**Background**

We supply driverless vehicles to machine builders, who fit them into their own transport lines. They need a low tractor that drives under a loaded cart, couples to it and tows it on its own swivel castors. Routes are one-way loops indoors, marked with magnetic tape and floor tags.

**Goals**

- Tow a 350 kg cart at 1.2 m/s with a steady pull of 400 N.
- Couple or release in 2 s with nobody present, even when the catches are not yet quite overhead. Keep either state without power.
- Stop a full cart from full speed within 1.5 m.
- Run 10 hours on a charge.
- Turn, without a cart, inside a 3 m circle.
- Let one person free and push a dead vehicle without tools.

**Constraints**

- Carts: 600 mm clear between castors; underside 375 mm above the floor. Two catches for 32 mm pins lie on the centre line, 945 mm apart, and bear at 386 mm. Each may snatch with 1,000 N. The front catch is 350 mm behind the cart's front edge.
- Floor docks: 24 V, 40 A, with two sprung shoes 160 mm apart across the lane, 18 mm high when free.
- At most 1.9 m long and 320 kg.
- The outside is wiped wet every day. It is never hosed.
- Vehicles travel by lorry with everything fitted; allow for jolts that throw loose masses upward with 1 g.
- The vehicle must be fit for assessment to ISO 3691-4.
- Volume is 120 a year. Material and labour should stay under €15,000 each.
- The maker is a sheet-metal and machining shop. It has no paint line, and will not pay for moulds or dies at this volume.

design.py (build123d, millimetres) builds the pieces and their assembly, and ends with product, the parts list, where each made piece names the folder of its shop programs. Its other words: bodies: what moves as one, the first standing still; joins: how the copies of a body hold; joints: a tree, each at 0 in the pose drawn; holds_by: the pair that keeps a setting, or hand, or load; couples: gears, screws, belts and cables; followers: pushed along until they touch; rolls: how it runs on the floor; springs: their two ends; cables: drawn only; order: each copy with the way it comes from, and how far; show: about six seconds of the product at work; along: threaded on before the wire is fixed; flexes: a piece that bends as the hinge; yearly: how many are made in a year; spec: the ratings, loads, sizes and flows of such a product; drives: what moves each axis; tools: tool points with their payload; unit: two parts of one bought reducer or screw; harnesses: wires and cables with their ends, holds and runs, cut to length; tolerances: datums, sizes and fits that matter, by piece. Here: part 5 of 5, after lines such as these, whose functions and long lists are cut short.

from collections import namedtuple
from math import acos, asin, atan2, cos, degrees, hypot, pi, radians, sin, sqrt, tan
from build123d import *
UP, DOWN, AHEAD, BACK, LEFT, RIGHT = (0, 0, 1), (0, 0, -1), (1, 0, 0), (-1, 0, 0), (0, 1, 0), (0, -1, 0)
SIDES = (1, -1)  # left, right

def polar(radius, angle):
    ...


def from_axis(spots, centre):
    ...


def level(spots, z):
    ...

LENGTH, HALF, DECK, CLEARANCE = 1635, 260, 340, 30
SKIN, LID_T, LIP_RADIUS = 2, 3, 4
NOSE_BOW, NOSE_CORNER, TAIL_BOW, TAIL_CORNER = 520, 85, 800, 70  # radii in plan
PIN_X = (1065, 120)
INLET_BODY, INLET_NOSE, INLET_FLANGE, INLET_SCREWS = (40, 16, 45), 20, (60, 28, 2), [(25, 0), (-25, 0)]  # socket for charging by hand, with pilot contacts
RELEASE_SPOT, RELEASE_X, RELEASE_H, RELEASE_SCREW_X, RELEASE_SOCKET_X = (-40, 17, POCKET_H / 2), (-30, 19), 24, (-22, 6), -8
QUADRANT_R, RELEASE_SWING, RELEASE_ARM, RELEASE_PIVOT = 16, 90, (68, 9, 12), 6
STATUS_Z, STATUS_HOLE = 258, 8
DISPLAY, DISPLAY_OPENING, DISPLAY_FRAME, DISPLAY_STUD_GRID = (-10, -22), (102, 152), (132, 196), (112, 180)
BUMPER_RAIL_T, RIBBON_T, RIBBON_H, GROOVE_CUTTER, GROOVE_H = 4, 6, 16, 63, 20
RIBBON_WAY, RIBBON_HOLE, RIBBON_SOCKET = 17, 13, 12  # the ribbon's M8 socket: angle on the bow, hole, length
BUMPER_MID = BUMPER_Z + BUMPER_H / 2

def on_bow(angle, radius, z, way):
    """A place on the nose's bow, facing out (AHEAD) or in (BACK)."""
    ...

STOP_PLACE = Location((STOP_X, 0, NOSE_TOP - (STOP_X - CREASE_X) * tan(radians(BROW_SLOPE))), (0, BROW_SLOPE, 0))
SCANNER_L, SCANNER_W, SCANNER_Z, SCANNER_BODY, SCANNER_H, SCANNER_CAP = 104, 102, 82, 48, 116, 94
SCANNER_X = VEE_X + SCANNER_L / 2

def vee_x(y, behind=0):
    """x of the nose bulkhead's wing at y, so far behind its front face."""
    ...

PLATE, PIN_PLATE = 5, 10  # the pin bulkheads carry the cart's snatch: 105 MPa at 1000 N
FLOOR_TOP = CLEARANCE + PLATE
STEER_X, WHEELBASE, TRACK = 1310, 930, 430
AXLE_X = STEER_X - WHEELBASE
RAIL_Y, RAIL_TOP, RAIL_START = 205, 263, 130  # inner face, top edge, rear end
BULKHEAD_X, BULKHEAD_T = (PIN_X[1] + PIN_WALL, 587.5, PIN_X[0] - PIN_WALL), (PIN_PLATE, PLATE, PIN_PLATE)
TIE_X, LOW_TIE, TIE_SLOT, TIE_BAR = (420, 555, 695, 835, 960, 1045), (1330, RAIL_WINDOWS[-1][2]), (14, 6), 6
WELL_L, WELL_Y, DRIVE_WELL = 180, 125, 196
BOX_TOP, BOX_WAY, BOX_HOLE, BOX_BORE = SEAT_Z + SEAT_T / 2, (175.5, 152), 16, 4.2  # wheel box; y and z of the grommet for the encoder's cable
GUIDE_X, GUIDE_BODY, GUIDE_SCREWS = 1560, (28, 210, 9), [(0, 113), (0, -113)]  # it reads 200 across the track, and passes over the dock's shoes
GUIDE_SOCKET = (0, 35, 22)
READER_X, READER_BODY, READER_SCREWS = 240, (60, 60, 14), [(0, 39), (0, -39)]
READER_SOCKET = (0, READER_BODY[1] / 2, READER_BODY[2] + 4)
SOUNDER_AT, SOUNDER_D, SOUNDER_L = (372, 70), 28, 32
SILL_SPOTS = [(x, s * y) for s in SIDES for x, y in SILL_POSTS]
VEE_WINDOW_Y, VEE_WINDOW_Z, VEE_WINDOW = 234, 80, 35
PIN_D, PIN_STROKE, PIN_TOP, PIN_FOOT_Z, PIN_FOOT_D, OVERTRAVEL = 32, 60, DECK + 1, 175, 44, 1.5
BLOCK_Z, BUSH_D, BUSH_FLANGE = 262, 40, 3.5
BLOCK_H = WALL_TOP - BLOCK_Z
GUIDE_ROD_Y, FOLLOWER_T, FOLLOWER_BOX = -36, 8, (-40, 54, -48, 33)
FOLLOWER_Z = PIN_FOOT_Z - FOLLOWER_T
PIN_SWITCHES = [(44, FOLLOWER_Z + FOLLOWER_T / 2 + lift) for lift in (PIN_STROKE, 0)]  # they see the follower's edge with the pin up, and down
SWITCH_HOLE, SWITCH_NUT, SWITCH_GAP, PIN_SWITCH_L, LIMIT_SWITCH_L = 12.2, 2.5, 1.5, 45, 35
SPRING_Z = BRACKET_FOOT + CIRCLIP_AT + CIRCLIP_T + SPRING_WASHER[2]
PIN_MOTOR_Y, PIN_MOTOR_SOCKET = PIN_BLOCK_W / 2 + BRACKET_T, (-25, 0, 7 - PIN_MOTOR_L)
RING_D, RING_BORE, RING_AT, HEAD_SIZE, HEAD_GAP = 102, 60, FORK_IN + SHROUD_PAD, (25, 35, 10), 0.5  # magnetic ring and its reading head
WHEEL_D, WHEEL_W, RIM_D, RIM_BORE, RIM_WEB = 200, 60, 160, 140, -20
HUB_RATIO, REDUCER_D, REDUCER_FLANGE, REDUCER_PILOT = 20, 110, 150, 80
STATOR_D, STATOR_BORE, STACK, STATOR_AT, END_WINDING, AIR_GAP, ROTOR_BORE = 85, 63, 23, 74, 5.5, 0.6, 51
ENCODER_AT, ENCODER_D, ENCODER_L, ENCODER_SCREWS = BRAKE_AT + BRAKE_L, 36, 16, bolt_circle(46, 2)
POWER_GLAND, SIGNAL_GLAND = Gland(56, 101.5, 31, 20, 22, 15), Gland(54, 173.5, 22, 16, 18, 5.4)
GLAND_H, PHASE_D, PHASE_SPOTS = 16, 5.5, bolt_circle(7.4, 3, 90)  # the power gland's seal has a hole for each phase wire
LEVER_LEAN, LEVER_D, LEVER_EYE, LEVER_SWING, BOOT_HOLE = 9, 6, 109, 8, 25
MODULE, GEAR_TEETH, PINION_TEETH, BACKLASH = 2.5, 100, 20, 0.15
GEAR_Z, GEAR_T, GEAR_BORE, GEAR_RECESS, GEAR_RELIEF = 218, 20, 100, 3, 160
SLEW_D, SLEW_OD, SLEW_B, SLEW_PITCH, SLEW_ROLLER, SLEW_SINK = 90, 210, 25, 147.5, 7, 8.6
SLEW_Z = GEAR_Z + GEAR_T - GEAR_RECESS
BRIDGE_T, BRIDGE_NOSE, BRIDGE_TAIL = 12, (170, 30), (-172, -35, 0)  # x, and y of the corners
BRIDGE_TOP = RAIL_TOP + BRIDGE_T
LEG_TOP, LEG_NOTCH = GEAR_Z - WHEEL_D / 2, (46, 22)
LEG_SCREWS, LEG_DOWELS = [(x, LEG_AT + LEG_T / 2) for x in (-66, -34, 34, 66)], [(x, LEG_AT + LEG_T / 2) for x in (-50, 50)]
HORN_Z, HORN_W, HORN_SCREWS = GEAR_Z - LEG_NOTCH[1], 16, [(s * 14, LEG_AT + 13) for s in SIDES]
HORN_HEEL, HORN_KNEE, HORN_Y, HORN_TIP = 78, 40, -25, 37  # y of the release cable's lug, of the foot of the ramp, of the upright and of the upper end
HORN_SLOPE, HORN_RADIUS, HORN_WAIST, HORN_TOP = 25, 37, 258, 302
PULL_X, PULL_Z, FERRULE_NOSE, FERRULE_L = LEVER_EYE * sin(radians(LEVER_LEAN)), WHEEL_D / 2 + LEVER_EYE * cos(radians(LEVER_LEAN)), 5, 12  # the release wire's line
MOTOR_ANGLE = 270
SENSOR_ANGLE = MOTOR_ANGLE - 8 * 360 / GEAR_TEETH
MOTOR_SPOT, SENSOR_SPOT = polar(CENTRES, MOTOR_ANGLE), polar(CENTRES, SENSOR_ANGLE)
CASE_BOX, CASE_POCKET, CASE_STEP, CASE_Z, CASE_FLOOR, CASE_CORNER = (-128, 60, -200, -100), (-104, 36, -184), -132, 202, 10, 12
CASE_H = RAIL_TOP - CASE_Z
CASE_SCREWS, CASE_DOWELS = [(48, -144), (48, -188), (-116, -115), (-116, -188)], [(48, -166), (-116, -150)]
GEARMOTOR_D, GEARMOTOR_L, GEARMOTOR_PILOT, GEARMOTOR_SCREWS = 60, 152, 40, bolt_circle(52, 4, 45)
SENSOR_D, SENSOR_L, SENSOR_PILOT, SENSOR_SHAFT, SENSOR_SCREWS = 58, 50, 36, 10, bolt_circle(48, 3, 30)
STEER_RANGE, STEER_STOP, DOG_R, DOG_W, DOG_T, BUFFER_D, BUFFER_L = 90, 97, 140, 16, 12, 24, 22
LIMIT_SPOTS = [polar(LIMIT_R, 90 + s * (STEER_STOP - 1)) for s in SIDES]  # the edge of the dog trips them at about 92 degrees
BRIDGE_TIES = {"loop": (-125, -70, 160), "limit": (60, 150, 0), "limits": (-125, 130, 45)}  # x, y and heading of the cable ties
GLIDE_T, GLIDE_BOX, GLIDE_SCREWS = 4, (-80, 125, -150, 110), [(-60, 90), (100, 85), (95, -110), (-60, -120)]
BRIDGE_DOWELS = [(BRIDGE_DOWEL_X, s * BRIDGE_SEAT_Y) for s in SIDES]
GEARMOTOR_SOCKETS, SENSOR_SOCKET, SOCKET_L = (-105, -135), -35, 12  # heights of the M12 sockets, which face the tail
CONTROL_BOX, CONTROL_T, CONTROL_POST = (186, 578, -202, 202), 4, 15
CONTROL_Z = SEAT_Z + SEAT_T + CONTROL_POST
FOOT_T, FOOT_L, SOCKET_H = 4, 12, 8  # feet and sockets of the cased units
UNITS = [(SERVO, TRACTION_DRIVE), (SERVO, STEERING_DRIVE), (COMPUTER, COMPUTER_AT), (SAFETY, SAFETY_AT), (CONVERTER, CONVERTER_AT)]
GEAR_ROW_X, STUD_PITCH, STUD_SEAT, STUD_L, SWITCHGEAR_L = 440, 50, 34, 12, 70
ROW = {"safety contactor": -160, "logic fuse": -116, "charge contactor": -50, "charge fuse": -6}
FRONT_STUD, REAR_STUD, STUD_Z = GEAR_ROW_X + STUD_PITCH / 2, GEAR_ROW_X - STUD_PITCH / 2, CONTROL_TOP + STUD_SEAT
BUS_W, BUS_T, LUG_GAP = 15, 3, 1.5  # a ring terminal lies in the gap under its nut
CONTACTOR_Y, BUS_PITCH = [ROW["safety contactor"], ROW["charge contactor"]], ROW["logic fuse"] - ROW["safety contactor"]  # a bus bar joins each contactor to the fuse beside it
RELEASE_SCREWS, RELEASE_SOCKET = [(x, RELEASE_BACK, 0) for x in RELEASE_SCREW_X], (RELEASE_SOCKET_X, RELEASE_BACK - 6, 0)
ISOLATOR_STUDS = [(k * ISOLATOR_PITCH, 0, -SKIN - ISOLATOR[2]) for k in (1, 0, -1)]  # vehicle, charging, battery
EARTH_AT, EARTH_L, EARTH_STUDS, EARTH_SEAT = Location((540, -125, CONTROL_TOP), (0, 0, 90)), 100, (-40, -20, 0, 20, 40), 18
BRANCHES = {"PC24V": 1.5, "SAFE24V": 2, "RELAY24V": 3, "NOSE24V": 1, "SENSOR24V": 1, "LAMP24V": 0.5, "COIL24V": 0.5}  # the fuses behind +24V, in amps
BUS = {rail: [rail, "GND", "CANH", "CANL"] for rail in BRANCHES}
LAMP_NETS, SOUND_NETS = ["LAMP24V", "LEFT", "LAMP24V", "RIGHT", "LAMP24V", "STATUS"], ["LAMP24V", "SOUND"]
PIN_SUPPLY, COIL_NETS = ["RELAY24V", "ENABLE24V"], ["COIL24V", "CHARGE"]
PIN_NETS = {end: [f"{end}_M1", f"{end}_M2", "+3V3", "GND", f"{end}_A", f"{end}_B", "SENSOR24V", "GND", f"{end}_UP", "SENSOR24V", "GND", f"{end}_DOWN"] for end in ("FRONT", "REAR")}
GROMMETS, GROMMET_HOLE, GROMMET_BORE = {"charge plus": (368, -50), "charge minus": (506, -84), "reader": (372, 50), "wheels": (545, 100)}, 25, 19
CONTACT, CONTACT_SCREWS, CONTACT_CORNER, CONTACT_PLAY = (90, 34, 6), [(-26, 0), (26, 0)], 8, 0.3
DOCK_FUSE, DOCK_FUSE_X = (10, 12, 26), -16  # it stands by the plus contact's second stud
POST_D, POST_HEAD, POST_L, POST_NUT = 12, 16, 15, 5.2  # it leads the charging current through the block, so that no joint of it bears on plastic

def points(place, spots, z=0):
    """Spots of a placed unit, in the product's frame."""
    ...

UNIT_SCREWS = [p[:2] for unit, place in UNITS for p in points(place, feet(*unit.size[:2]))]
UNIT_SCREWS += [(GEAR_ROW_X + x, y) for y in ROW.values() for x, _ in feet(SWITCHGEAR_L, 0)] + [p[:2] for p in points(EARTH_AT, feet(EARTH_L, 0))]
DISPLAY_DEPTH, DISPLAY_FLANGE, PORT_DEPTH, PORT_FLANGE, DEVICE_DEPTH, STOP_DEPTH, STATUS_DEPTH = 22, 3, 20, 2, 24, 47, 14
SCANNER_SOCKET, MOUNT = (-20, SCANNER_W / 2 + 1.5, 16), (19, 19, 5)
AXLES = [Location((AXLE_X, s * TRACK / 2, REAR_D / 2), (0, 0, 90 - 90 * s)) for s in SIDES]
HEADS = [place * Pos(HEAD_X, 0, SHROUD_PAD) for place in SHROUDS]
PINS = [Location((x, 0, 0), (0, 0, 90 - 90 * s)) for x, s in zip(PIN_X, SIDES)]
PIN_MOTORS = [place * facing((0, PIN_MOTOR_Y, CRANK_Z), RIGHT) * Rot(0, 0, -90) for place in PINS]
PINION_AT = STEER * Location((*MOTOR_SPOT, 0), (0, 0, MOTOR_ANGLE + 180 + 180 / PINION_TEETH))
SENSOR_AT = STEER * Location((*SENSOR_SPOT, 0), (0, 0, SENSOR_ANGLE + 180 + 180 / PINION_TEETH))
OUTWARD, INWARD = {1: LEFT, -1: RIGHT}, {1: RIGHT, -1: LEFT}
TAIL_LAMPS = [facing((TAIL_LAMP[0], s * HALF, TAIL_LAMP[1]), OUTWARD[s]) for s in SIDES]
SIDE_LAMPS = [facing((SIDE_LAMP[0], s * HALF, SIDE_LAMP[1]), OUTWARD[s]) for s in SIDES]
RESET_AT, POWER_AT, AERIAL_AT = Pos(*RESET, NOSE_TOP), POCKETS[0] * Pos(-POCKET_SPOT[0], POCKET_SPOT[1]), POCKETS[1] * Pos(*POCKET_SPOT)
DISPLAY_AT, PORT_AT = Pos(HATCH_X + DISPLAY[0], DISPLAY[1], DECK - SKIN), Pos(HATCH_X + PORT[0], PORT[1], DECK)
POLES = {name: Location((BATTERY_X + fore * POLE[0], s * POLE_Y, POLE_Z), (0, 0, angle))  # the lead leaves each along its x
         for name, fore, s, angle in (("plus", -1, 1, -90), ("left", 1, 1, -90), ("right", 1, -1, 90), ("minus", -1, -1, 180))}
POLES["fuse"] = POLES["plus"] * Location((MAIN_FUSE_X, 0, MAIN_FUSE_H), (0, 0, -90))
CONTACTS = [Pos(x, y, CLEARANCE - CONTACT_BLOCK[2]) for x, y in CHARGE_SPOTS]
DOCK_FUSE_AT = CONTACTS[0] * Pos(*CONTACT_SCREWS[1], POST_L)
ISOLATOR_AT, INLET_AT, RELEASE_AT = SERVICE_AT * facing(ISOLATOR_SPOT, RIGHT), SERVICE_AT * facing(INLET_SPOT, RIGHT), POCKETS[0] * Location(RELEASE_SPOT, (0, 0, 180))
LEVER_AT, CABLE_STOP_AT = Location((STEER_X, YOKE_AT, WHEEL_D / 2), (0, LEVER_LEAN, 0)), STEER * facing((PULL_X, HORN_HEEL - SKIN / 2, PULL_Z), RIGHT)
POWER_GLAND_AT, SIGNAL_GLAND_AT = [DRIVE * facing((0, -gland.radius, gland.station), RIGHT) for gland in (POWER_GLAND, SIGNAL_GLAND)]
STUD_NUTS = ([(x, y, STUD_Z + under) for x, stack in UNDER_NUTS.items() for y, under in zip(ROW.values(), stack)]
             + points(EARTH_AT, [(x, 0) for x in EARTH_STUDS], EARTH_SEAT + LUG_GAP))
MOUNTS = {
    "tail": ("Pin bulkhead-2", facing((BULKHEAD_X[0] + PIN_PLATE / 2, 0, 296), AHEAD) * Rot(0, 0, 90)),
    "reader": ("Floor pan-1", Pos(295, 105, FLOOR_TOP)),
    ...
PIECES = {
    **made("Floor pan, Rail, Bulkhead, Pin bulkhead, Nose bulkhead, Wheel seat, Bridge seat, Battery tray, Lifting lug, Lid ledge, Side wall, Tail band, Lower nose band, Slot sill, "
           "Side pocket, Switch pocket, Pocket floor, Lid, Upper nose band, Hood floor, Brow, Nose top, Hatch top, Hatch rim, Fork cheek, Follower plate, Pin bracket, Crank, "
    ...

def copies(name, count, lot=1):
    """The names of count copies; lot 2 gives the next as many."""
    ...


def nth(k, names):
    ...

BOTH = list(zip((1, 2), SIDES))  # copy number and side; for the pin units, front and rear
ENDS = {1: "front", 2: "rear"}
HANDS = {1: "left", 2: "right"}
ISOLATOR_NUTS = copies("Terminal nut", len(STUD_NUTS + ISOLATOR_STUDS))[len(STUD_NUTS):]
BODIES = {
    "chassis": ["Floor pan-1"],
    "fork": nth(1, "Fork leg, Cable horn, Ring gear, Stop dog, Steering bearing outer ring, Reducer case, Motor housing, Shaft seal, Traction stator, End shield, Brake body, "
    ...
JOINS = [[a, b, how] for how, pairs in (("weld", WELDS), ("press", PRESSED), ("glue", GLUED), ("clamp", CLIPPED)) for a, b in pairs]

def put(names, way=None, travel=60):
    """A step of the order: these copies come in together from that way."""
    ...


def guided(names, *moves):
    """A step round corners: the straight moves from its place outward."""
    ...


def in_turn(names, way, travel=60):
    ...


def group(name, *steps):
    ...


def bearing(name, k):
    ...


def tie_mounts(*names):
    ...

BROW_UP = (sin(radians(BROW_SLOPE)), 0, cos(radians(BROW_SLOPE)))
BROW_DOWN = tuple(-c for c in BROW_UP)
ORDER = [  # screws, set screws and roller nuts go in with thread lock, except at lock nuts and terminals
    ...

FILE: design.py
    group("drive", put("Fork leg-1"), put(nth(1, "Reducer case, Reducer output, Reducer input"), RIGHT), put("@motor", LEFT), put(copies("Reducer screw", 8), LEFT, 160),
          put("@horn", UP), put(copies("Horn screw", 2), UP, 80), put("Ring gear-1", UP, 100), put(copies("Dowel", 2), UP), put(copies("Leg screw", 4), UP),
          put("Mudguard-1", RIGHT, 170), put(copies("Mudguard screw", 4), DOWN, 200), put("@drive wheel", RIGHT, 70), put(copies("Rim screw", 6), RIGHT),
          put(bearing("Steering", 1), UP, 80), put(copies("Outer ring screw", 12), UP),
          put("Stop dog-1", UP), put(copies("Dog screw", 2), UP), *in_turn(nth(1, "Bearing spigot, Bridge"), UP), put(copies("Inner ring screw", 12), UP),
          put(copies("Stop buffer", 2), DOWN), put(copies("Buffer screw", 2), DOWN), put(copies("Limit switch", 2), UP), put(copies("Switch nut", 2, 5), UP), put(copies("Switch nut", 2, 6), DOWN, 20),
          put("@steering gear", (*polar(1, (MOTOR_ANGLE + SENSOR_ANGLE) / 2), 0), 160), put(copies("Dowel", 2, 2), UP), put(copies("Gear housing screw", 4), UP),
          put("Glide plate-1", UP), put(copies("Glide plate screw", 4), UP)),
    put("@drive", UP, 350), put(copies("Bridge screw", 6), UP, 100), put(copies("Hood post", 4), UP, 80),
    # control plate and batteries; the ring terminals of the harnesses go on before their nuts and pole screws
    group("controls", put("Control plate-1"), put(copies("Grommet", 4), UP), put(tie_mounts("control", "supply", "brake"), UP), put(tie_mounts("wheels"), DOWN), put(copies("Board post", 6), UP),
          put(copies("Contactor", 2) + nth(1, "Servo drive, Steering drive, Vehicle computer, Safety controller, Logic converter, Logic fuse, Charge fuse, Minus bar"), UP),
          put(copies("Unit screw", len(UNIT_SCREWS)), UP, 80), put(copies("Bus bar", 2), UP), put("Pre-charge resistor-1", UP), put(copies("Terminal nut", len(STUD_NUTS)), UP),
          put("IO board-1", UP), put(copies("Board screw", 6), UP)),
    put(copies("Control post", 4), UP, 200), put("@controls", UP, 180), put(copies("Control plate screw", 4), UP, 170),

    put(copies("Tie rod", 2, 2), UP, 320), put(copies("Rod screw", 2, 3), DOWN), put(copies("Battery", 2), UP, 320),
    group("battery bar", put("Battery bar-1"), put("Battery pad-1", DOWN)), put("@battery bar", UP, 100), put(copies("Rod screw", 2, 4), UP, 100),
    put("Charging socket-1", LEFT, 100), put(copies("Socket screw", 2), LEFT), guided(copies("Socket nut", 2), (0, -20, 0), (0, 0, 60)),
    guided("Isolator-1", (0, -40, 0), (0, 0, 60)), put("Panel nut-8", LEFT), *[guided(names, (0, -20, 0), (0, 0, 60)) for names in (ISOLATOR_NUTS, "Stud cap-1")],
    *in_turn(["Main fuse-1", copies("Pole screw", len(POLES)), copies("Pole cap", len(POLES))], UP, 100),
    put(copies("Slot sill", 2), UP, 80), put(copies("Sill screw", len(SILL_SPOTS)), UP, 80),
    # hood, hatch and lid
    group("hood", put("Upper nose band-1"), put("Brow-1", UP), put("Nose top-1", BACK, 100), put("Hood floor-1", DOWN), put(tie_mounts("hood 1", "hood 2", "hood 3"), BACK, 400),
          put(copies("Hatch post", 4), UP), put(copies("Hatch post nut", 4), DOWN, 30),
          put("Stop button disc-1", BROW_UP), put(nth(1, "Stop button body, Stop button head"), BROW_UP), *in_turn(nth(1, "Stop button nut, Stop button contacts"), BROW_DOWN, 20),
          put("Push button-1", UP), put("Panel nut-1", DOWN, 30), put("Status lamp-1", AHEAD),
          *[step for k, s in BOTH for step in (*in_turn(nth(k, "Lamp plate, Side lamp"), OUTWARD[s]), put(f"Panel nut-{k + 3}", INWARD[s], 20))]),
    put("@hood", UP, 180), put(copies("Hood screw", 4), UP),
    group("hatch", put("Hatch top-1"), *in_turn(copies("Hatch rim", 2), DOWN), put(copies("Display stud", 4), DOWN), put("Display gasket-1", DOWN), put(copies("Display shim", 4), DOWN),
          put(nth(1, "Display, Display glass"), DOWN), put(copies("Display nut", 4), DOWN), put("Service port-1", UP), put(copies("Port screw", 4), UP), put(copies("Port nut", 4), DOWN)),
    put("@hatch", UP), put(copies("Hatch screw", 4), UP),
    put(copies("Lid seal", 2), UP), put("Lid-1", UP), put(copies("Lid screw", 8), UP),
]

# ---------------------------------------------------------------- Wiring
# Rails
#   BAT+     two batteries in series, 24 V 120 Ah, through the 60 A fuse on the plus pole to the isolator. With the key out only its terminals are live, and they wear caps
#   MAIN+    from the isolator's first pole to the bus bar of the safety contactor and the logic fuse; with the key out, all behind it is dead, on the dock too
#   DRIVE+   24 V 35 A, through the safety contactor to both servo drives; 220 ohms across it keep their capacitors charged
#   CHARGE+  24 V 40 A, through the 50 A charge fuse, as LINK+, to the isolator's second pole; with the key in, the charging socket feeds it even with a flat battery
#   DOCK+    from the floor contact through the charge contactor to CHARGE+; dead until docked. Through the 1 A dock fuse, as DOCKED, it wakes the IO board
#   +24V     24 V 4.2 A, 5.5 A as both pins start, through the 10 A logic fuse and the converter to the IO board. The start button or the dock latches it on; off the dock
#            the board lets go of it when the vehicle idles or the battery falls to 22 V. It leaves the board only through the fuses of BRANCHES
#   COIL24V  0.2 A, from +24V to the charge contactor's coil, so that a stopped vehicle charges
#   PIN24V   24 V 2 A, 3.3 A as both pins start, from RELAY24V through a relay of the safety controller, as ENABLE24V, and the board's soft start to the pin motor bridges
#   +3V3     0.3 A, made on the IO board for its controller and the pin encoders; each servo drive makes 5 V for its motor's encoder
#   SCREEN   each screen ends on a pin of its own, which the unit's case or the board's screws join to the frame; the strap earths the frame, and minus stays off it
# What reaches what
#   traction stator (29 A; its drive allows 77 A for 5 s), brake and encoder: the servo drive, by the right loom and the drive lead
#   the brake's coil: from the drive's brake output through a relay of the safety controller, so that either of them closes the brake
#   steering motor, its encoder, the absolute encoder and both limit switches: the steering drive, by the right loom and the limit lead
#   pin motors, their encoders and their upper and lower switches: two bridges on the IO board, by the left loom and the tail loom
#   stop button (two channels), reset, scanner, bumper switch, wheel encoders, the release lever's switch, the charging socket's pilot contacts, which the charger's plug bridges,
#     and both contactors' mirror contacts: the safety controller. It opens the safety contactor, both channels of safe torque off, PIN24V and the brake's coil.
#     A welded contactor, a closed charge contactor, a plugged-in charger or a released brake bars driving
#   lamps, sounder, start button and the charge contactor's coil: the IO board
#   display, guide sensor, tag reader, computer, safety controller and drives, which report the battery's voltage: CAN
HEAVY, PHASE, SUPPLY, SIGNAL = "10 mm2 silicone", "6 mm2 silicone", "AWG22", "AWG24"
PHASE_AMPS, BRAKE_AMPS = 29, 0.8
CORE_COLOURS = "white brown green yellow grey pink blue red".split()  # DIN 47100
WIRE_COLOURS = {**{rail: "red" for rail in BRANCHES}, "+3V3": "orange", "GND": "black", "CANH": "yellow", "CANL": "green"}
SSI, BRAKE_NETS, SCREEN = ["5V", "0V", "CLK+", "CLK-", "DAT+", "DAT-"], ["BRAKE+", "BRAKE-"], ["SCREEN"]
STOP_NETS, STO_NETS = ["TEST1", "STOP1", "TEST2", "STOP2"], BUS["SAFE24V"] + ["STO1", "STO2"]
HOOD_NETS = STOP_NETS + ["RESET+", "RESET"] + LAMP_NETS
LIMIT_NETS = [["SAFE24V", "GND", f"LIMIT{k}"] for k in (1, 2)]
CAN_PINS, SWITCH_PINS = (2, 3, 4, 5, 1), (1, 3, 4)  # CiA 303 on M12; IEC 60947-5-2 on M8


def end(copy, by, at, out=UP, **words):
    return {"on": copy, "by": by, "at": tuple(at), "out": tuple(out), **words}


def header(ref):
    return {"board": "IO board-1", "ref": ref, "keyed": "label and length"}


def socket(k, name, by, **words):
    """A socket of the k-th cased unit."""
    unit, place = UNITS[k]
    x, y, length, width = unit.sockets[name]
    row = (place.x_axis if length >= width else place.y_axis).direction
    copy = nth(1, "Servo drive, Steering drive, Vehicle computer, Safety controller, Logic converter")[k]
    return end(copy, by, points(place, [(x, y)], unit.size[2] + SOCKET_H)[0], row=tuple(row), keyed="label and length", **words)


def stud(copy, name, out, x=REAR_STUD, z=STUD_Z):
    return end(copy, "ring M6", (x, ROW[name], z), out, row=UP)


def isolator(k, out):
    return end("Isolator-1", "ring M6", (ISOLATOR_AT * Pos(*ISOLATOR_STUDS[k])).position, out, row=RIGHT)


def minus(k, out):
    return end("Minus bar-1", "ring M6", points(EARTH_AT, [(EARTH_STUDS[k], 0)], EARTH_SEAT)[0], out, row=UP)


def pole(copy, name):
    return end(copy, "ring M8", POLES[name].position, POLES[name].x_axis.direction, row=UP)


def coil(k):
    """The socket of a contactor's coil and mirror contact."""
    return end(f"Contactor-{k}", "Micro-Fit 2x2", (GEAR_ROW_X, CONTACTOR_Y[k - 1], STUD_Z + STUD_L), row=LEFT, keyed="label and length")


def behind(copy, place, depth, by="JST XH 2", **words):
    """The back of a panel device."""
    return end(copy, by, (place * Pos(0, 0, -depth)).position, -place.z_axis.direction, **words)


def tie(copy, at, way=AHEAD):
    return {"tie": copy, "at": tuple(at), "along": tuple(way)}


def mount(name, bundle):
    place = MOUNTS[name][1]
    return tie(*tie_mounts(name), (place * Pos(0, 0, MOUNT[2] + bundle / 2)).position, place.x_axis.direction)


def rail_ties(k):
    return {f"t{n + 1}": tie(f"Rail-{k}", (x, SIDES[k - 1] * (RAIL_Y + PLATE), RAIL_TOP + 10)) for n, x in enumerate(TIE_X)}


def bridge_tie(name, bundle):
    x, y, heading = BRIDGE_TIES[name]
    return {**tie("Bridge-1", (STEER_X + x, y, BRIDGE_TOP + bundle / 2), (*polar(1, heading), 0)), "after": BRIDGED}


def horn_tie(y, z, way):
    return {**tie("Cable horn-1", (STEER_X, y, z), way), "after": "Horn screw-1"}


def wires(nets, size, a, b, amps, first=1, onto=1):
    """Single wires between two ends, on pins in a row from first and onto."""
    return [[net, f"{a}.{first + k}", f"{b}.{onto + k}", f"{size} {WIRE_COLOURS.get(net, CORE_COLOURS[k % 8])}", amps] for k, net in enumerate(nets)]


def cable(kind, d, nets, a, b, amps, first=1, pins=None):
    return {"kind": kind, "d": d, "from": a, "to": b, "cores": [
        [net, str(first + k), str(pins[k] if pins else k + 1), "bare" if net in SCREEN else CORE_COLOURS[k], BRAKE_AMPS if net in BRAKE_NETS else amps] for k, net in enumerate(nets)]}


def named(prefix, nets):
    return [f"{prefix}_{net}" for net in nets]


def harness(name, after, ends, runs, wires=(), cables=(), holds=None):
    return {"name": name, "after": after, "ends": ends, "holds": holds or {}, "runs": runs, "wires": list(wires), "cables": list(cables)}


def pin_ends(k):
    motor = PIN_MOTORS[k - 1] * Pos(*PIN_MOTOR_SOCKET)
    switches = [PINS[k - 1] * Pos(x, FOLLOWER_BOX[3] + SWITCH_GAP + PIN_SWITCH_L, z) for x, z in PIN_SWITCHES]
    return {"motor": end(f"Pin gearmotor-{k}", "JST XH 6", motor.position, row=AHEAD),
            **{name: end(copy, "M8 4", place.position, place.y_axis.direction, keyed="label and length") for name, copy, place in zip(("up", "down"), copies("Pin switch", 2, k), switches)}}


def pin_switch_cables(nets, board):
    return [cable("3x0.34 cable", 4, nets[k:k + 3], board, name, 0.02, k + 1, SWITCH_PINS) for name, k in (("up", 6), ("down", 9))]


def drive_plug(name, other, way, **words):
    """One half of a plug pair at which the steered drive parts from the chassis."""
    return {**DRIVE_PLUGS[name], "out": (0.6 * way, 0.8 * way, 0), "mates": f"{other}.{name}", **words}


def gland_hold(copy, place):
    return {"by": copy, "at": tuple((place * Pos(0, 0, GLAND_H - 2)).position), "along": UP}


def on_bridge(spots, z):
    return level(from_axis(spots, (STEER_X, 0)), z)


def through(grommet):
    return (*GROMMETS[grommet], CONTROL_Z + CONTROL_T / 2)


TRACTION, STEERING, PC, GUARD, DC = range(5)
TRUNK = {"via": ["t1"] + [word for n in range(1, len(TIE_X)) for word in (TIE_X[n] - TIE_X[n - 1] + 1, f"t{n + 1}")], "cover": "braid"}  # on the edge of a rail
BENCH, BRIDGED, FITTED, CHARGED = "Board screw-1", "Glide plate screw-1", "Control plate screw-1", "Pole screw-1"  # steps at which harnesses are laid
CONTACT_STUDS = [points(place, CONTACT_SCREWS, POST_L + POST_NUT)[0] for place in CONTACTS]
HOOD_PLUG = (1345, 244, 296)
STATOR_LEADS = POWER_GLAND_AT * Pos(0, 0, 40 - POWER_GLAND.radius)
RIBBON_END = on_bow(RIBBON_WAY, NOSE_BOW + BUMPER_RAIL_T, BUMPER_MID, AHEAD)
DRIVE_PLUGS = {"phases": {"by": "Powerpole 3", "at": (1112, -128, BRIDGE_TOP + 5), "mm2": 6, "amps": 45},
               "signals": {"by": "Micro-Fit 2x5", "at": (1106, -125, BRIDGE_TOP + 20)},
               "limits": {"by": "Micro-Fit 2x3", "at": (1128, -125, BRIDGE_TOP + 32)}}
# The drive lead leaves the horn level and curls round the steering axis like a clock spring: steering flexes it as on a radius of 55, and twists it by 5 degrees.
LEAD_D, LOOP = 14, [(17, 68), (59, 75), (88, 45), (88, 2), (64, -34), (28, -59), (-13, -74), (-56, -80), (-100, -77)]
LEAD_OFF, LOOP_Z = (LEAD_D + SKIN) / 2, BRIDGE_TOP + GLIDE_T + LEAD_D / 2
HARNESSES = [
    harness("Battery plus", CHARGED, {"fuse": pole("Main fuse-1", "fuse"), "switch": isolator(2, AHEAD)},
            [["fuse", 120, (597, 140, 295), (603, 168, 306), "switch"]], [["BAT+", "fuse.1", "switch.1", HEAVY + " red", 40]]),
    harness("Isolator out", CHARGED, {"switch": isolator(0, DOWN), "bar": stud("Logic fuse-1", "logic fuse", LEFT, FRONT_STUD, STUD_Z + BUS_T)},
            [["switch", 325, (518, 140, 265), (495, 0, 265), (470, -70, 245), "bar"]], [["MAIN+", "switch.1", "bar.1", HEAVY + " red", 40]]),
    harness("Charge link", CHARGED, {"switch": isolator(1, DOWN), "fuse": stud("Charge fuse-1", "charge fuse", LEFT)},
            [["switch", 295, (545, 125, 258), (510, 52, 245), (440, 48, 232), "fuse"]], [["LINK+", "fuse.1", "switch.1", HEAVY + " red", 40]]),
    harness("Socket lead", CHARGED,
            {"socket": behind("Charging socket-1", INLET_AT, INLET_BODY[2], "lead", row=AHEAD, pitch=26),
             "fuse": stud("Charge fuse-1", "charge fuse", LEFT, FRONT_STUD, STUD_Z + BUS_T), "bar": minus(4, LEFT)},
            [["socket", 190, (476, 90, 300), (466, 42, 265), "fuse"], ["socket", 300, (510, 70, 295), (550, -30, 260), "bar"]],
            [["CHARGE+", "socket.1", "fuse.1", HEAVY + " red", 40], ["BAT-", "socket.2", "bar.1", HEAVY + " black", 40]]),
    harness("Pilot lead", CHARGED, {"socket": behind("Charging socket-1", INLET_AT, INLET_BODY[2], "lead", row=UP, pitch=5), "guard": socket(GUARD, "pilot", "Micro-Fit 2x1")},
            [{"via": ["socket", 100, "guard"], "cover": "twisted"}], wires(["PILOT+", "PILOT"], SUPPLY, "guard", "socket", 0.01)),
    harness("Battery link", CHARGED, {"left": pole("Battery-1", "left"), "right": pole("Battery-2", "right")},
            [["left", 270, (967, 0, 268), "right"]], [["MID", "left.1", "right.1", HEAVY + " blue", 40]]),
    harness("Battery minus", CHARGED, {"pole": pole("Battery-2", "minus"), "bar": minus(0, RIGHT)},
            [["pole", 155, (585, -148, 268), (555, -170, 255), (542, -198, 228), "bar"]], [["BAT-", "pole.1", "bar.1", HEAVY + " black", 40]]),
    harness("Drive supply", BENCH, {"drive": socket(TRACTION, "supply", "ferrule", pitch=12), "plus": stud("Contactor-1", "safety contactor", BACK), "bar": minus(1, BACK)},
            [["drive", 110, (345, -169, 258), "plus"], ["drive", 250, (345, -150, 262), (470, -140, 248), "bar"]],
            [["DRIVE+", "plus.1", "drive.1", HEAVY + " red", 35], ["BAT-", "bar.1", "drive.2", HEAVY + " black", 35]]),
    harness("Drive link", BENCH, {"a": socket(TRACTION, "onward", "ferrule", pitch=12), "b": socket(STEERING, "onward", "ferrule", pitch=12)},
            [["a", 135, (325, -84, 275), "b"]], [["DRIVE+", "a.1", "b.1", HEAVY + " red", 8], ["BAT-", "a.2", "b.2", HEAVY + " black", 8]]),
    harness("Converter supply", BENCH, {"in": socket(DC, "in", "ferrule", pitch=10), "fuse": stud("Logic fuse-1", "logic fuse", LEFT), "bar": minus(2, AHEAD)},
            [["in", 185, (500, -55, 255), (430, -85, 240), "fuse"], ["in", 150, (555, -50, 250), (570, -105, 220), "bar"]],
            [["LOGIC+", "fuse.1", "in.1", "1.5 mm2 flex red", 5], ["BAT-", "bar.1", "in.2", "1.5 mm2 flex black", 5]]),
    *[harness(f"Charge {name}", FITTED, {"top": top, "contact": end(f"Post nut-{k + 1}", "ring M6", CONTACT_STUDS[k], out, row=UP)},
              [["top", *way, "contact"]], [[net, "top.1", "contact.1", f"{HEAVY} {colour}", 40]], holds=holds)
      for k, (name, top, out, way, net, colour, holds) in enumerate((
          ("plus", stud("Contactor-2", "charge contactor", BACK), BACK, (265, (378, -50, 218), through("charge plus"), (385, -35, 90), "m", 85), "DOCK+", "red", {"m": mount("charge", 7)}),
          ("minus", minus(3, BACK), LEFT, (235, (508, -102, 215), through("charge minus"), (498, -40, 85)), "BAT-", "black", None)))],
    harness("Board supply", BENCH, {"board": header("J1"), "out": socket(DC, "out", "Micro-Fit 2x1")},
            [{"via": ["board", 140, (365, 80, 235), "m", 145, (495, 45, 225), (522, 40, 255), "out"], "cover": "twisted"}], wires(["VIN", "GND"], "AWG18", "out", "board", 4.2),
            holds={"m": mount("supply", 5)}),
    harness("Computer lead", BENCH, {"board": header("J2"), "unit": socket(PC, "supply", "Micro-Fit 2x2")},
            [{"via": ["board", 100, (222, 78, 270), "unit"], "cover": "twisted"}], wires(BUS["PC24V"], SUPPLY, "board", "unit", 0.7)),
    harness("Safety lead", BENCH, {"board": header("J3"), "unit": socket(GUARD, "board", "Micro-Fit 2x3")},
            [{"via": ["board", 130, (388, 135, 280), "unit"], "cover": "twisted"}],
            wires(BUS["SAFE24V"], SUPPLY, "board", "unit", 0.7) + wires(PIN_SUPPLY, SUPPLY, "board", "unit", 2.2, 5, 5)),
    harness("Control loom", BENCH,
            {"guard": socket(GUARD, "drives", "Micro-Fit 2x9"), "traction": socket(TRACTION, "control", "Micro-Fit 2x3"), "steering": socket(STEERING, "control", "Micro-Fit 2x3"),
             "board": header("J4"), "k1": coil(1), "k2": coil(2)},
            [["guard", 165, (400, 62, 275), (382, 30, 220), "m"], ["board", 205, (300, 80, 255), (355, 40, 230), "m"],
             {"via": ["m", 210, (352, -58, 228), (290, -58, 255), "steering"], "cover": "twisted"}, {"via": ["m", 240, (352, -90, 225), (290, -105, 250), "traction"], "cover": "twisted"},
             {"via": ["m", 215, (388, -80, 240), (425, -140, 268), "k1"], "cover": "twisted"}, ["m", 140, (388, -35, 235), (420, -45, 265), "k2"]],
            wires(STO_NETS, SIGNAL, "guard", "traction", 0.2) + wires(STO_NETS, SIGNAL, "guard", "steering", 0.2, 7)
            + wires(["COIL+", "COIL-", "MIRROR1+", "MIRROR1"], SIGNAL, "guard", "k1", 0.2, 13)
            + wires(COIL_NETS, SUPPLY, "board", "k2", 0.2) + wires(["MIRROR2+", "MIRROR2"], SIGNAL, "guard", "k2", 0.01, 17, 3), holds={"m": mount("control", 8)}),
    harness("Reader lead", FITTED, {"board": header("J8"), "reader": end("Tag reader-1", "M12 5", Vector(READER_X, 0, FLOOR_TOP) + READER_SOCKET, LEFT),
                                    "sounder": end("Sounder-1", "spade 4.8", (*SOUNDER_AT, CLEARANCE + SOUNDER_L), row=AHEAD, pitch=12),
                                    "dock": end("Dock fuse-1", "lead", (DOCK_FUSE_AT * Pos(DOCK_FUSE_X, 0, DOCK_FUSE[2])).position)},
            [["board", 395, (345, 70, 275), through("reader"), (350, 95, 90), "m", 76, "reader"], ["board", 315, (345, 70, 275), through("reader"), "sounder"],
             ["board", 380, (345, 70, 275), through("reader"), (400, 75, 100), "d", 120, (500, 100, 75), "dock"]],
            wires(SOUND_NETS, SUPPLY, "board", "sounder", 0.02, 7) + wires(["DOCKED"], SUPPLY, "board", "dock", 0.01, 6),
            [cable("4x0.34 screened cable", 5, BUS["SENSOR24V"] + SCREEN, "board", "reader", 0.1, 1, CAN_PINS)],
            {"m": mount("reader", 5), "d": mount("dock", 2)}),
    harness("Wheel loom", FITTED,
            {"guard": socket(GUARD, "wheels", "Micro-Fit 2x5"),
             **{HANDS[k]: end(f"Wheel encoder head-{k}", "M8 5", (HEADS[k - 1] * Pos(9, -s * HEAD_SIZE[1] / 2, HEAD_SIZE[2] / 2)).position,
                              keyed="label and length", after=f"Encoder head screw-{2 * k}") for k, s in BOTH}},
            [["guard", 315, (520, 95, 290), through("wheels"), (525, 150, 140), "g1", 48, "left"],
             ["guard", 330, (520, 90, 290), through("wheels"), (552, 60, 145), "m", 220, (545, -140, 155), "g2", 48, "right"]],
            cables=[cable("4x0.14 screened cable", 4.2, named(HANDS[k].upper(), ["24V", "0V", "A", "B"]) + SCREEN, "guard", HANDS[k], 0.05, 5 * k - 4) for k in HANDS],
            holds={"m": mount("wheels", 5), **{f"g{k}": {"by": f"Wheel box grommet-{k}", "at": (AXLE_X + (WELL_L + SKIN) / 2, s * BOX_WAY[0], BOX_WAY[1]), "along": AHEAD} for k, s in BOTH}}),
    harness("Tail loom", FITTED, {"board": header("J6"), **pin_ends(2), **{HANDS[k]: behind(f"Tail lamp-{k}", TAIL_LAMPS[k - 1], 14) for k in HANDS}},
            [{"via": ["board", 220, (205, 110, 280), "m"], "cover": "braid"}, ["board", 155, (190, 190, 280), "left"], ["m", 260, (170, -150, 290), "right"],
             {"via": ["m", 235, (165, -115, 288), (128, -168, 280), "motor"], "cover": "braid"},
             ["m", 265, (165, -105, 285), (95, -145, 258), "up"], ["m", 330, (165, -105, 285), (85, -160, 235), "down"]],
            wires(PIN_NETS["REAR"][:6], SUPPLY, "board", "motor", 1) + wires(LAMP_NETS[:2], SUPPLY, "board", "left", 0.02, 13) + wires(LAMP_NETS[2:4], SUPPLY, "board", "right", 0.02, 15),
            pin_switch_cables(PIN_NETS["REAR"], "board"), {"m": mount("tail", 9)}),
    harness("Right loom", FITTED,
            {"drive": socket(TRACTION, "motor", "ferrule", pitch=6), "feedback": socket(TRACTION, "feedback", "Micro-Fit 2x9"),
             "servo": socket(STEERING, "motor", "ferrule", pitch=6), "inputs": socket(STEERING, "feedback", "Micro-Fit 2x9"), "radio": socket(PC, "aerial", "SMA"),
             "aerial": behind("Aerial-1", AERIAL_AT, 10, "SMA"), "relay": socket(GUARD, "brake", "Micro-Fit 2x1"),
             **{name: drive_plug(name, other, -1) for name, other in (("phases", "Drive lead"), ("signals", "Drive lead"), ("limits", "Limit lead"))},
             **{name: end("Steering gearmotor-1", by, (STEER_X - GEARMOTOR_D / 2 - SOCKET_L, MOTOR_SPOT[1], CASE_Z + z), BACK)
                for name, by, z in zip(("power", "rotor"), ("M12 power 4", "M12 8"), GEARMOTOR_SOCKETS)},
             "angle": end("Steering encoder-1", "M12 5", (STEER_X + SENSOR_SPOT[0] - SENSOR_D / 2 - SOCKET_L, SENSOR_SPOT[1], CASE_Z + SENSOR_SOCKET), BACK)},
            [["drive", 185, (310, -200, 278), "t1"], ["feedback", 240, (280, -205, 290), "t1"], ["servo", 245, (310, -135, 300), "t1"],
             {"via": ["inputs", 290, (280, -145, 312), "t1"], "cover": "ties"}, ["radio", 295, (345, -90, 305), "t1"], TRUNK, ["t2", 125, (603, -222, 265), (620, -238, 242), "aerial"],
             ["t6", 300, (1092, -188, 260), (1128, -175, 200), (1160, -155, 110), "power"], ["t6", 340, (1088, -186, 258), (1120, -170, 180), (1150, -160, 80), "rotor"], ["t6", 185, (1100, -165, 220), "angle"],
             ["t6", 100, "phases"], ["t6", 110, "signals"], ["t6", 130, "limits"], {"via": ["relay", 280, (430, 45, 290), (372, -55, 250), "m", 160, (375, -185, 235), "t1"], "cover": "sleeve"}],
            wires("UVW", PHASE, "drive", "phases", PHASE_AMPS)
            + [[net, a, b, f"{SUPPLY} {colour}", BRAKE_AMPS] for net, a, b, colour in (
                ("BRAKE_OUT", "drive.4", "relay.1", "orange"), ("BRAKE+", "relay.2", "signals.1", "white"), ("BRAKE-", "drive.5", "signals.2", "brown"))],
            [cable("6x0.14 screened cable", 4.8, named("TRACTION", SSI) + SCREEN, "feedback", "signals", 0.1, 1, range(3, 10)),
             cable("3x1 cable", 6.3, named("STEER", "UVW"), "servo", "power", 7), cable("6x0.14 screened cable", 4.8, named("STEER", SSI) + SCREEN, "inputs", "rotor", 0.1),
             cable("4x0.34 screened cable", 5, BUS["SAFE24V"] + SCREEN, "inputs", "angle", 0.05, 8, CAN_PINS),
             cable("6x0.25 cable", 5.4, sum(LIMIT_NETS, []), "inputs", "limits", 0.02, 13), {"kind": "coax RG316", "d": 2.5, "from": "radio", "to": "aerial"}],
            {**rail_ties(2), "m": mount("brake", 4)}),
    harness("Limit lead", BRIDGED,
            {"limits": drive_plug("limits", "Right loom", 1, after=FITTED),
             **{f"limit{k + 1}": end(f"Limit switch-{k + 1}", "lead", p) for k, p in enumerate(on_bridge(LIMIT_SPOTS, GEAR_Z + GEAR_T + DOG_T + SWITCH_GAP + LIMIT_SWITCH_L))}},
            [["limits", 125, (1150, -55, 310), "limit1"], ["limits", 280, (1138, -60, 308), (1135, 50, 300), "b1", 200, (1270, 155, 279), "b2", 240, (1440, 120, 285), (1468, 30, 305), "limit2"]],
            cables=[cable("3x0.34 cable", 4, nets, "limits", f"limit{k + 1}", 0.02, 1 + 3 * k) for k, nets in enumerate(LIMIT_NETS)],
            holds={"b1": bridge_tie("limits", 5), "b2": bridge_tie("limit", 5)}),
    harness("Drive lead", "Traction encoder screw-1",
            {"stator": end("Traction stator-1", "lead", STATOR_LEADS.position, pins={str(k + 1): p for k, p in enumerate(points(STATOR_LEADS, PHASE_SPOTS))}),
             "jacket": {"by": "strip", "at": tuple((SIGNAL_GLAND_AT * Pos(0, 0, -9)).position), "along": DOWN, "body": "fork"},
             "brake": end("Brake body-1", "solder", (STEER_X + 8, ENCODER_AT, WHEEL_D / 2 + 22), LEFT),
             "encoder": end("Traction encoder-1", "JST ZH 7", (STEER_X, SIGNAL_GLAND.station, (WHEEL_D + ENCODER_D) / 2), row=AHEAD, fitted_in_place=True),
             **{name: drive_plug(name, "Right loom", 1, fitted_in_place=True, after=FITTED) for name in ("phases", "signals")}},
            [["phases", 87, "b"], ["signals", 100, "b"],
             {"via": ["heel", 111, (STEER_X, 15, 218), "upright", 68, (STEER_X, -8, 285), "tip", 420, *on_bridge(LOOP, LOOP_Z), "b"], "cover": "braid"},
             ["heel", 57, "g1", 30, "stator"], ["heel", 130, (STEER_X, 145, 203), "g2", 23, "jacket", 26, "encoder"], ["jacket", 32, "brake"]],
            wires("UVW", PHASE, "phases", "stator", PHASE_AMPS) + wires(BRAKE_NETS, "0.14 mm2", "jacket", "brake", BRAKE_AMPS) + wires(named("TRACTION", SSI) + SCREEN, "0.14 mm2", "jacket", "encoder", 0.1, 3),
            [cable("8x0.14 screened robot cable", 5.4, BRAKE_NETS + named("TRACTION", SSI) + SCREEN, "signals", "jacket", 0.1)],
            {"b": bridge_tie("loop", LEAD_D), "heel": horn_tie(HORN_HEEL - 10, HORN_Z + SKIN / 2 + LEAD_OFF, LEFT),
             "upright": horn_tie(HORN_Y + LEAD_OFF, HORN_WAIST, UP), "tip": horn_tie(HORN_TIP - 8, HORN_TOP - LEAD_OFF, LEFT),
             "g1": gland_hold("Gland insert-1", POWER_GLAND_AT), "g2": gland_hold("Signal gland-1", SIGNAL_GLAND_AT)}),
    harness("Left loom", FITTED,
            {"pin": header("J5"), "nose": header("J7"), "guard": socket(GUARD, "nose", "Micro-Fit 2x9"), "lan": socket(PC, "lan", "RJ45"), **pin_ends(1),
             "start": behind("Push button-2", POWER_AT, DEVICE_DEPTH), "port": behind("Service port-1", PORT_AT, PORT_DEPTH, "RJ45", exit=LEFT),
             "release": end("Release body-1", "JST PH 2", (RELEASE_AT * Pos(*RELEASE_SOCKET)).position, RIGHT, row=AHEAD),
             "display": end("Display-1", "Micro-Fit 2x3", (DISPLAY_AT * Pos(20, DISPLAY_OPENING[1] / 2 + 5, -18)).position, LEFT, row=AHEAD),
             "scanner": end("Scanner base-1", "M12 8", Vector(SCANNER_X, 0, SCANNER_Z) + SCANNER_SOCKET, LEFT),
             "guide": end("Guide sensor-1", "M12 5", Vector(GUIDE_X, 0, FLOOR_TOP) + GUIDE_SOCKET, LEFT), "bumper": behind("Bumper switch-1", RIBBON_END, RIBBON_SOCKET, "M8 4"),
             "hood": {"by": "Micro-Fit 2x6", "at": HOOD_PLUG, "out": BACK, "row": UP, "mates": "Hood loom.plug"}},
            [["pin", 170, (330, 195, 268), "t1"], ["nose", 130, (360, 195, 262), "t1"], ["lan", 245, (335, 120, 310), "t1"], ["guard", 170, (485, 165, 288), "t2"], TRUNK,
             ["t2", 115, (603, 222, 262), (622, 238, 245), "start"], ["t3", 85, (725, 190, 290), "release"],
             {"via": ["t5", 145, (1035, 185, 285), "motor"], "cover": "braid"}, ["t6", 150, (1105, 165, 250), "up"], ["t6", 185, (1105, 175, 215), "down"],
             {"via": ["t6", 375, (1120, 232, 225), (1230, 228, 105), "low", 160, (vee_x(VEE_WINDOW_Y), VEE_WINDOW_Y, VEE_WINDOW_Z), "m"], "cover": "braid"},
             ["m", 170, "scanner"], ["m", 190, "guide"], ["m", 145, (1535, 165, 58), "bumper"],
             ["t6", 135, "w1", 125, "w2", 55, "hood"], ["w1", 180, (1240, 215, 302), "port"], ["w2", 230, (1322, 170, 308), "display"]],
            wires(PIN_NETS["FRONT"][:6], SUPPLY, "pin", "motor", 1) + wires(["START", "GND"], SIGNAL, "nose", "start", 0.01, 17)
            + wires(HOOD_NETS[:6], SIGNAL, "guard", "hood", 0.02) + wires(HOOD_NETS[6:], SUPPLY, "nose", "hood", 0.15, 11, 7) + wires(["FREE+", "FREE"], SIGNAL, "guard", "release", 0.01, 17),
            [*pin_switch_cables(PIN_NETS["FRONT"], "pin"), cable("4x0.34 screened cable", 5, BUS["NOSE24V"] + SCREEN, "nose", "display", 0.25),
             cable("4x0.34 screened cable", 5, BUS["NOSE24V"] + SCREEN, "nose", "guide", 0.05, 6, CAN_PINS), {"kind": "Cat6 slim", "d": 3.8, "from": "lan", "to": "port"},
             cable("2x0.25 cable", 3.8, ["EDGE1", "EDGE2"], "guard", "bumper", 0.01, 7, (1, 4)),
             cable("8x0.14 screened cable", 5.4, named("SCAN", ["WARN", "24V", "FIELD1", "FIELD2", "OSSD1", "OSSD2", "0V"]) + SCREEN, "guard", "scanner", 0.2, 9)],
            {**rail_ties(1), "low": tie("Rail-1", (LOW_TIE[0], RAIL_Y + PLATE + 6, LOW_TIE[1] - 3)), "m": {"at": (1480, 225, VEE_WINDOW_Z), "along": (1, -0.4, 0)},
             "w1": mount("wall 1", 10), "w2": mount("wall 2", 9)}),
    harness("Hood loom", "Panel nut-5",
            {"plug": {"by": "Micro-Fit 2x6", "at": HOOD_PLUG, "out": AHEAD, "row": UP, "mates": "Left loom.hood", "after": "Hood screw-1"},
             "stop": behind("Stop button contacts-1", STOP_PLACE, STOP_DEPTH, "ferrule", row=LEFT, pitch=5), "reset": behind("Push button-1", RESET_AT, DEVICE_DEPTH),
             "status": end("Status lamp-1", "lead", (LENGTH - STATUS_DEPTH, 0, STATUS_Z), BACK), **{HANDS[k]: behind(f"Side lamp-{k}", SIDE_LAMPS[k - 1], 14 - SKIN) for k in HANDS}},
            [{"via": ["plug", 205, (1430, 215, 305), "m1"], "cover": "braid"}, ["m1", 80, "m2", 195, (1500, -55, 305), "m3", 150, "right"], ["m1", 190, "left"], ["m2", 140, (1515, 0, 245), "stop"],
             ["m2", 220, (1540, -35, 280), "status"], ["m2", 120, (1490, -35, 280), "reset"]],
            wires(STOP_NETS, SIGNAL, "plug", "stop", 0.02) + wires(HOOD_NETS[4:6], SIGNAL, "plug", "reset", 0.02, 5)
            + [wire for k, lamp in enumerate(("left", "right", "status")) for wire in wires(LAMP_NETS[2 * k:2 * k + 2], SUPPLY, "plug", lamp, 0.08, 7 + 2 * k)],
            holds={f"m{k}": mount(f"hood {k}", 6) for k in (1, 2, 3)}),
]

# The brake's release: a 1.5 mm wire in a PTFE-lined 5 mm casing, which is tied along the drive lead from the bridge to the horn's heel.
CASING_X = LEAD_D / 2 + 3
RELEASE_WAY = [
    ["chassis", (RELEASE_AT * Pos(RELEASE_X[1], -QUADRANT_R)).position, AHEAD],
    ["chassis", (BULKHEAD_X[2], RAIL_Y, 302), AHEAD],
    ["chassis", (STEER_X + BRIDGE_TAIL[0] - 10, 40, 290), RIGHT],
    *[["chassis", (STEER_X + x, y, LOOP_Z), (*polar(1, heading), 0)] for x, y, heading in ((-122, -60, -20), (-15, -64, 15), (78, 5, 72))],
    ["fork", (STEER_X + CASING_X, HORN_TIP - 8, HORN_TOP - LEAD_OFF), RIGHT],
    ["fork", (STEER_X + CASING_X, HORN_Y + LEAD_OFF, HORN_WAIST), DOWN],
    ["fork", (CABLE_STOP_AT * Pos(0, 0, FERRULE_L)).position, LEFT],
]
RELEASE_WIRE = [["release lever", (RELEASE_AT * Pos(0, -QUADRANT_R)).position, AHEAD], *RELEASE_WAY, ["brake lever", (LEVER_AT * Pos(0, 0, LEVER_EYE)).position, LEFT]]

product = {
    "name": "Drive-under pin tractor AGV (autonomous mobile robot base)",
    "yearly": 120,
    "pieces": PIECES,
    "bodies": BODIES,
    "joins": JOINS,

    "joints": [
        {"name": "steering", "type": "hinge", "on": "chassis", "moves": "fork", "at": [STEER_X, 0, SLEW_Z + SLEW_B / 2], "axis": UP, "range": [-STEER_RANGE, STEER_RANGE]},
        {"name": "traction", "type": "hinge", "on": "fork", "moves": "drive wheel", "at": [STEER_X, 0, WHEEL_D / 2], "axis": LEFT},
        {"name": "traction rotor", "type": "hinge", "on": "fork", "moves": "rotor", "at": [STEER_X, STATOR_AT, WHEEL_D / 2], "axis": LEFT},
        {"name": "brake release", "type": "hinge", "on": "chassis", "moves": "release lever", "at": RELEASE_AT.position, "axis": DOWN, "range": [0, RELEASE_SWING],
         "holds_by": ["Release lever-1", "Release body-1"]},  # 26 N at the fingers give 90 N in the wire and 30 N at the brake; the ratchet holds it while a dead vehicle is pushed
        {"name": "brake lever", "type": "hinge", "on": "fork", "moves": "brake lever", "at": LEVER_AT.position, "axis": LEVER_AT.x_axis.direction, "range": [0, LEVER_SWING],
         "flexes": "Lever boot-1"},
        {"name": "steering pinion", "type": "hinge", "on": "chassis", "moves": "pinion", "at": (PINION_AT * Pos(0, 0, CASE_Z)).position, "axis": UP},
        {"name": "encoder pinion", "type": "hinge", "on": "chassis", "moves": "encoder pinion", "at": (SENSOR_AT * Pos(0, 0, CASE_Z)).position, "axis": UP},
        *[{"name": f"{HANDS[k]} wheel", "type": "hinge", "on": "chassis", "moves": f"{HANDS[k]} wheel", "at": AXLES[k - 1].position, "axis": LEFT} for k in HANDS],
        *[{"name": f"{ENDS[k]} crank", "type": "hinge", "on": "chassis", "moves": f"{ENDS[k]} crank", "at": PIN_MOTORS[k - 1].position, "axis": OUTWARD[s], "range": [0, 180]} for k, s in BOTH],
        *[{"name": f"{ENDS[k]} pin", "type": "slide", "on": "chassis", "moves": f"{ENDS[k]} pin", "at": [PIN_X[k - 1], 0, BLOCK_Z + BLOCK_H / 2], "axis": UP,
           "range": [-OVERTRAVEL, PIN_STROKE + OVERTRAVEL]} for k in ENDS],  # from the rod's end to the squeezed buffer, which it meets at full stroke
    ],
    "couples": [
        {"follows": "traction rotor", "drive": "traction", "ratio": HUB_RATIO, "between": ["Reducer input-1", "Reducer output-1"], "unit": True},
        {"follows": "steering pinion", "drive": "steering", "ratio": -GEAR_TEETH / PINION_TEETH, "between": ["Steering pinion-1", "Ring gear-1"]},
        {"follows": "encoder pinion", "drive": "steering", "ratio": -GEAR_TEETH / PINION_TEETH, "between": ["Encoder pinion-1", "Ring gear-1"]},
        {"follows": "brake lever", "drive": "brake release", "ratio": LEVER_SWING / RELEASE_SWING, "cable": True},
    ],
    "cables": [{"d": 5, "finish": "black plastic", "through": RELEASE_WAY}, {"d": 1.5, "finish": "steel", "through": RELEASE_WIRE}],
    # Each roller turns on its own needles, and is drawn as one piece with its stud
    "followers": [{"joint": f"{ENDS[k]} pin", "between": nth(k, "Follower plate, Cam roller"), "toward": 1} for k in ENDS],
    "springs": [{"copy": f"Pin spring-{k}", "from": ["chassis", [PIN_X[k - 1], 0, SPRING_Z]], "to": [f"{ENDS[k]} pin", [PIN_X[k - 1], 0, FOLLOWER_Z]]} for k in ENDS],
    "rolls": {"along": AHEAD, "wheels": [["traction", "Drive tyre-1"], ["left wheel", "Rear tyre-1"], ["right wheel", "Rear tyre-2"]], "driven_by": "traction"},
    "drives": [
        {"joint": "traction", "by": ["Traction stator-1", "Traction rotor-1"], "rated": 45, "peak": 120, "speed": 690, "brake": True},  # 2.4 N m x 20 x 0.94; 1.2 m/s
        {"joint": "steering", "by": ["Steering gearmotor-1", "Steering gearmotor shaft-1"], "rated": 60, "peak": 150, "speed": 60},  # 250:1 in all
        *[{"joint": f"{ENDS[k]} crank", "by": nth(k, "Pin gearmotor, Pin gearmotor shaft"), "rated": 5, "peak": 8, "speed": 180} for k in ENDS],
    ],
    "tools": [{"on": "Lid-1", "at": [sum(PIN_X) / 2, 0, DECK], "payload_kg": 350}],  # the cart stands over the lid on its own castors, and the pins tow it
    "tolerances": {piece: {"general": "ISO 2768-mK", "features": [{"at": spot, "size": "H7", "position": 0.03} for spot in level(spots, z)]} for piece, spots, z in (
        ("Bridge", CASE_DOWELS + BRIDGE_DOWELS[1:], 5), ("Gear housing", CASE_DOWELS, CASE_H - 5), ("Ring gear", LEG_DOWELS, 5), ("Fork leg", LEG_DOWELS, LEG_TOP - 5))},  # the dowel holes
    "harnesses": HARNESSES,
    "order": ORDER,
    "show": [
        {"move": {"traction": 300}, "seconds": 1.2},
        {"move": {"front crank": 180, "rear crank": 180}, "seconds": 1},
        {"move": {"traction": 720}, "seconds": 1.3},
        {"move": {"steering": 60}, "seconds": 1},
        {"move": {"steering": -40}, "seconds": 1.7},
        {"move": {"steering": 0, "front crank": 0, "rear crank": 0}, "seconds": 1},
    ],
    "spec": {
        "grams": 250000,
        "size": [1700, 520, 340], "volts": 24, "watts": 220, "run_hours": 10,
        # The pins bear the cart's snatch and its push in an emergency stop. The steady pull is 400 N: the drive gives 450 N and the tyre grips to 570 N.
        "loads": [{"on": f"Tow pin-{k}", "newtons": 1000, "way": BACK, "at": [PIN_X[k - 1], 0, PIN_TOP]} for k in ENDS],  # it acts on the raised pin, 45 higher
    },
}
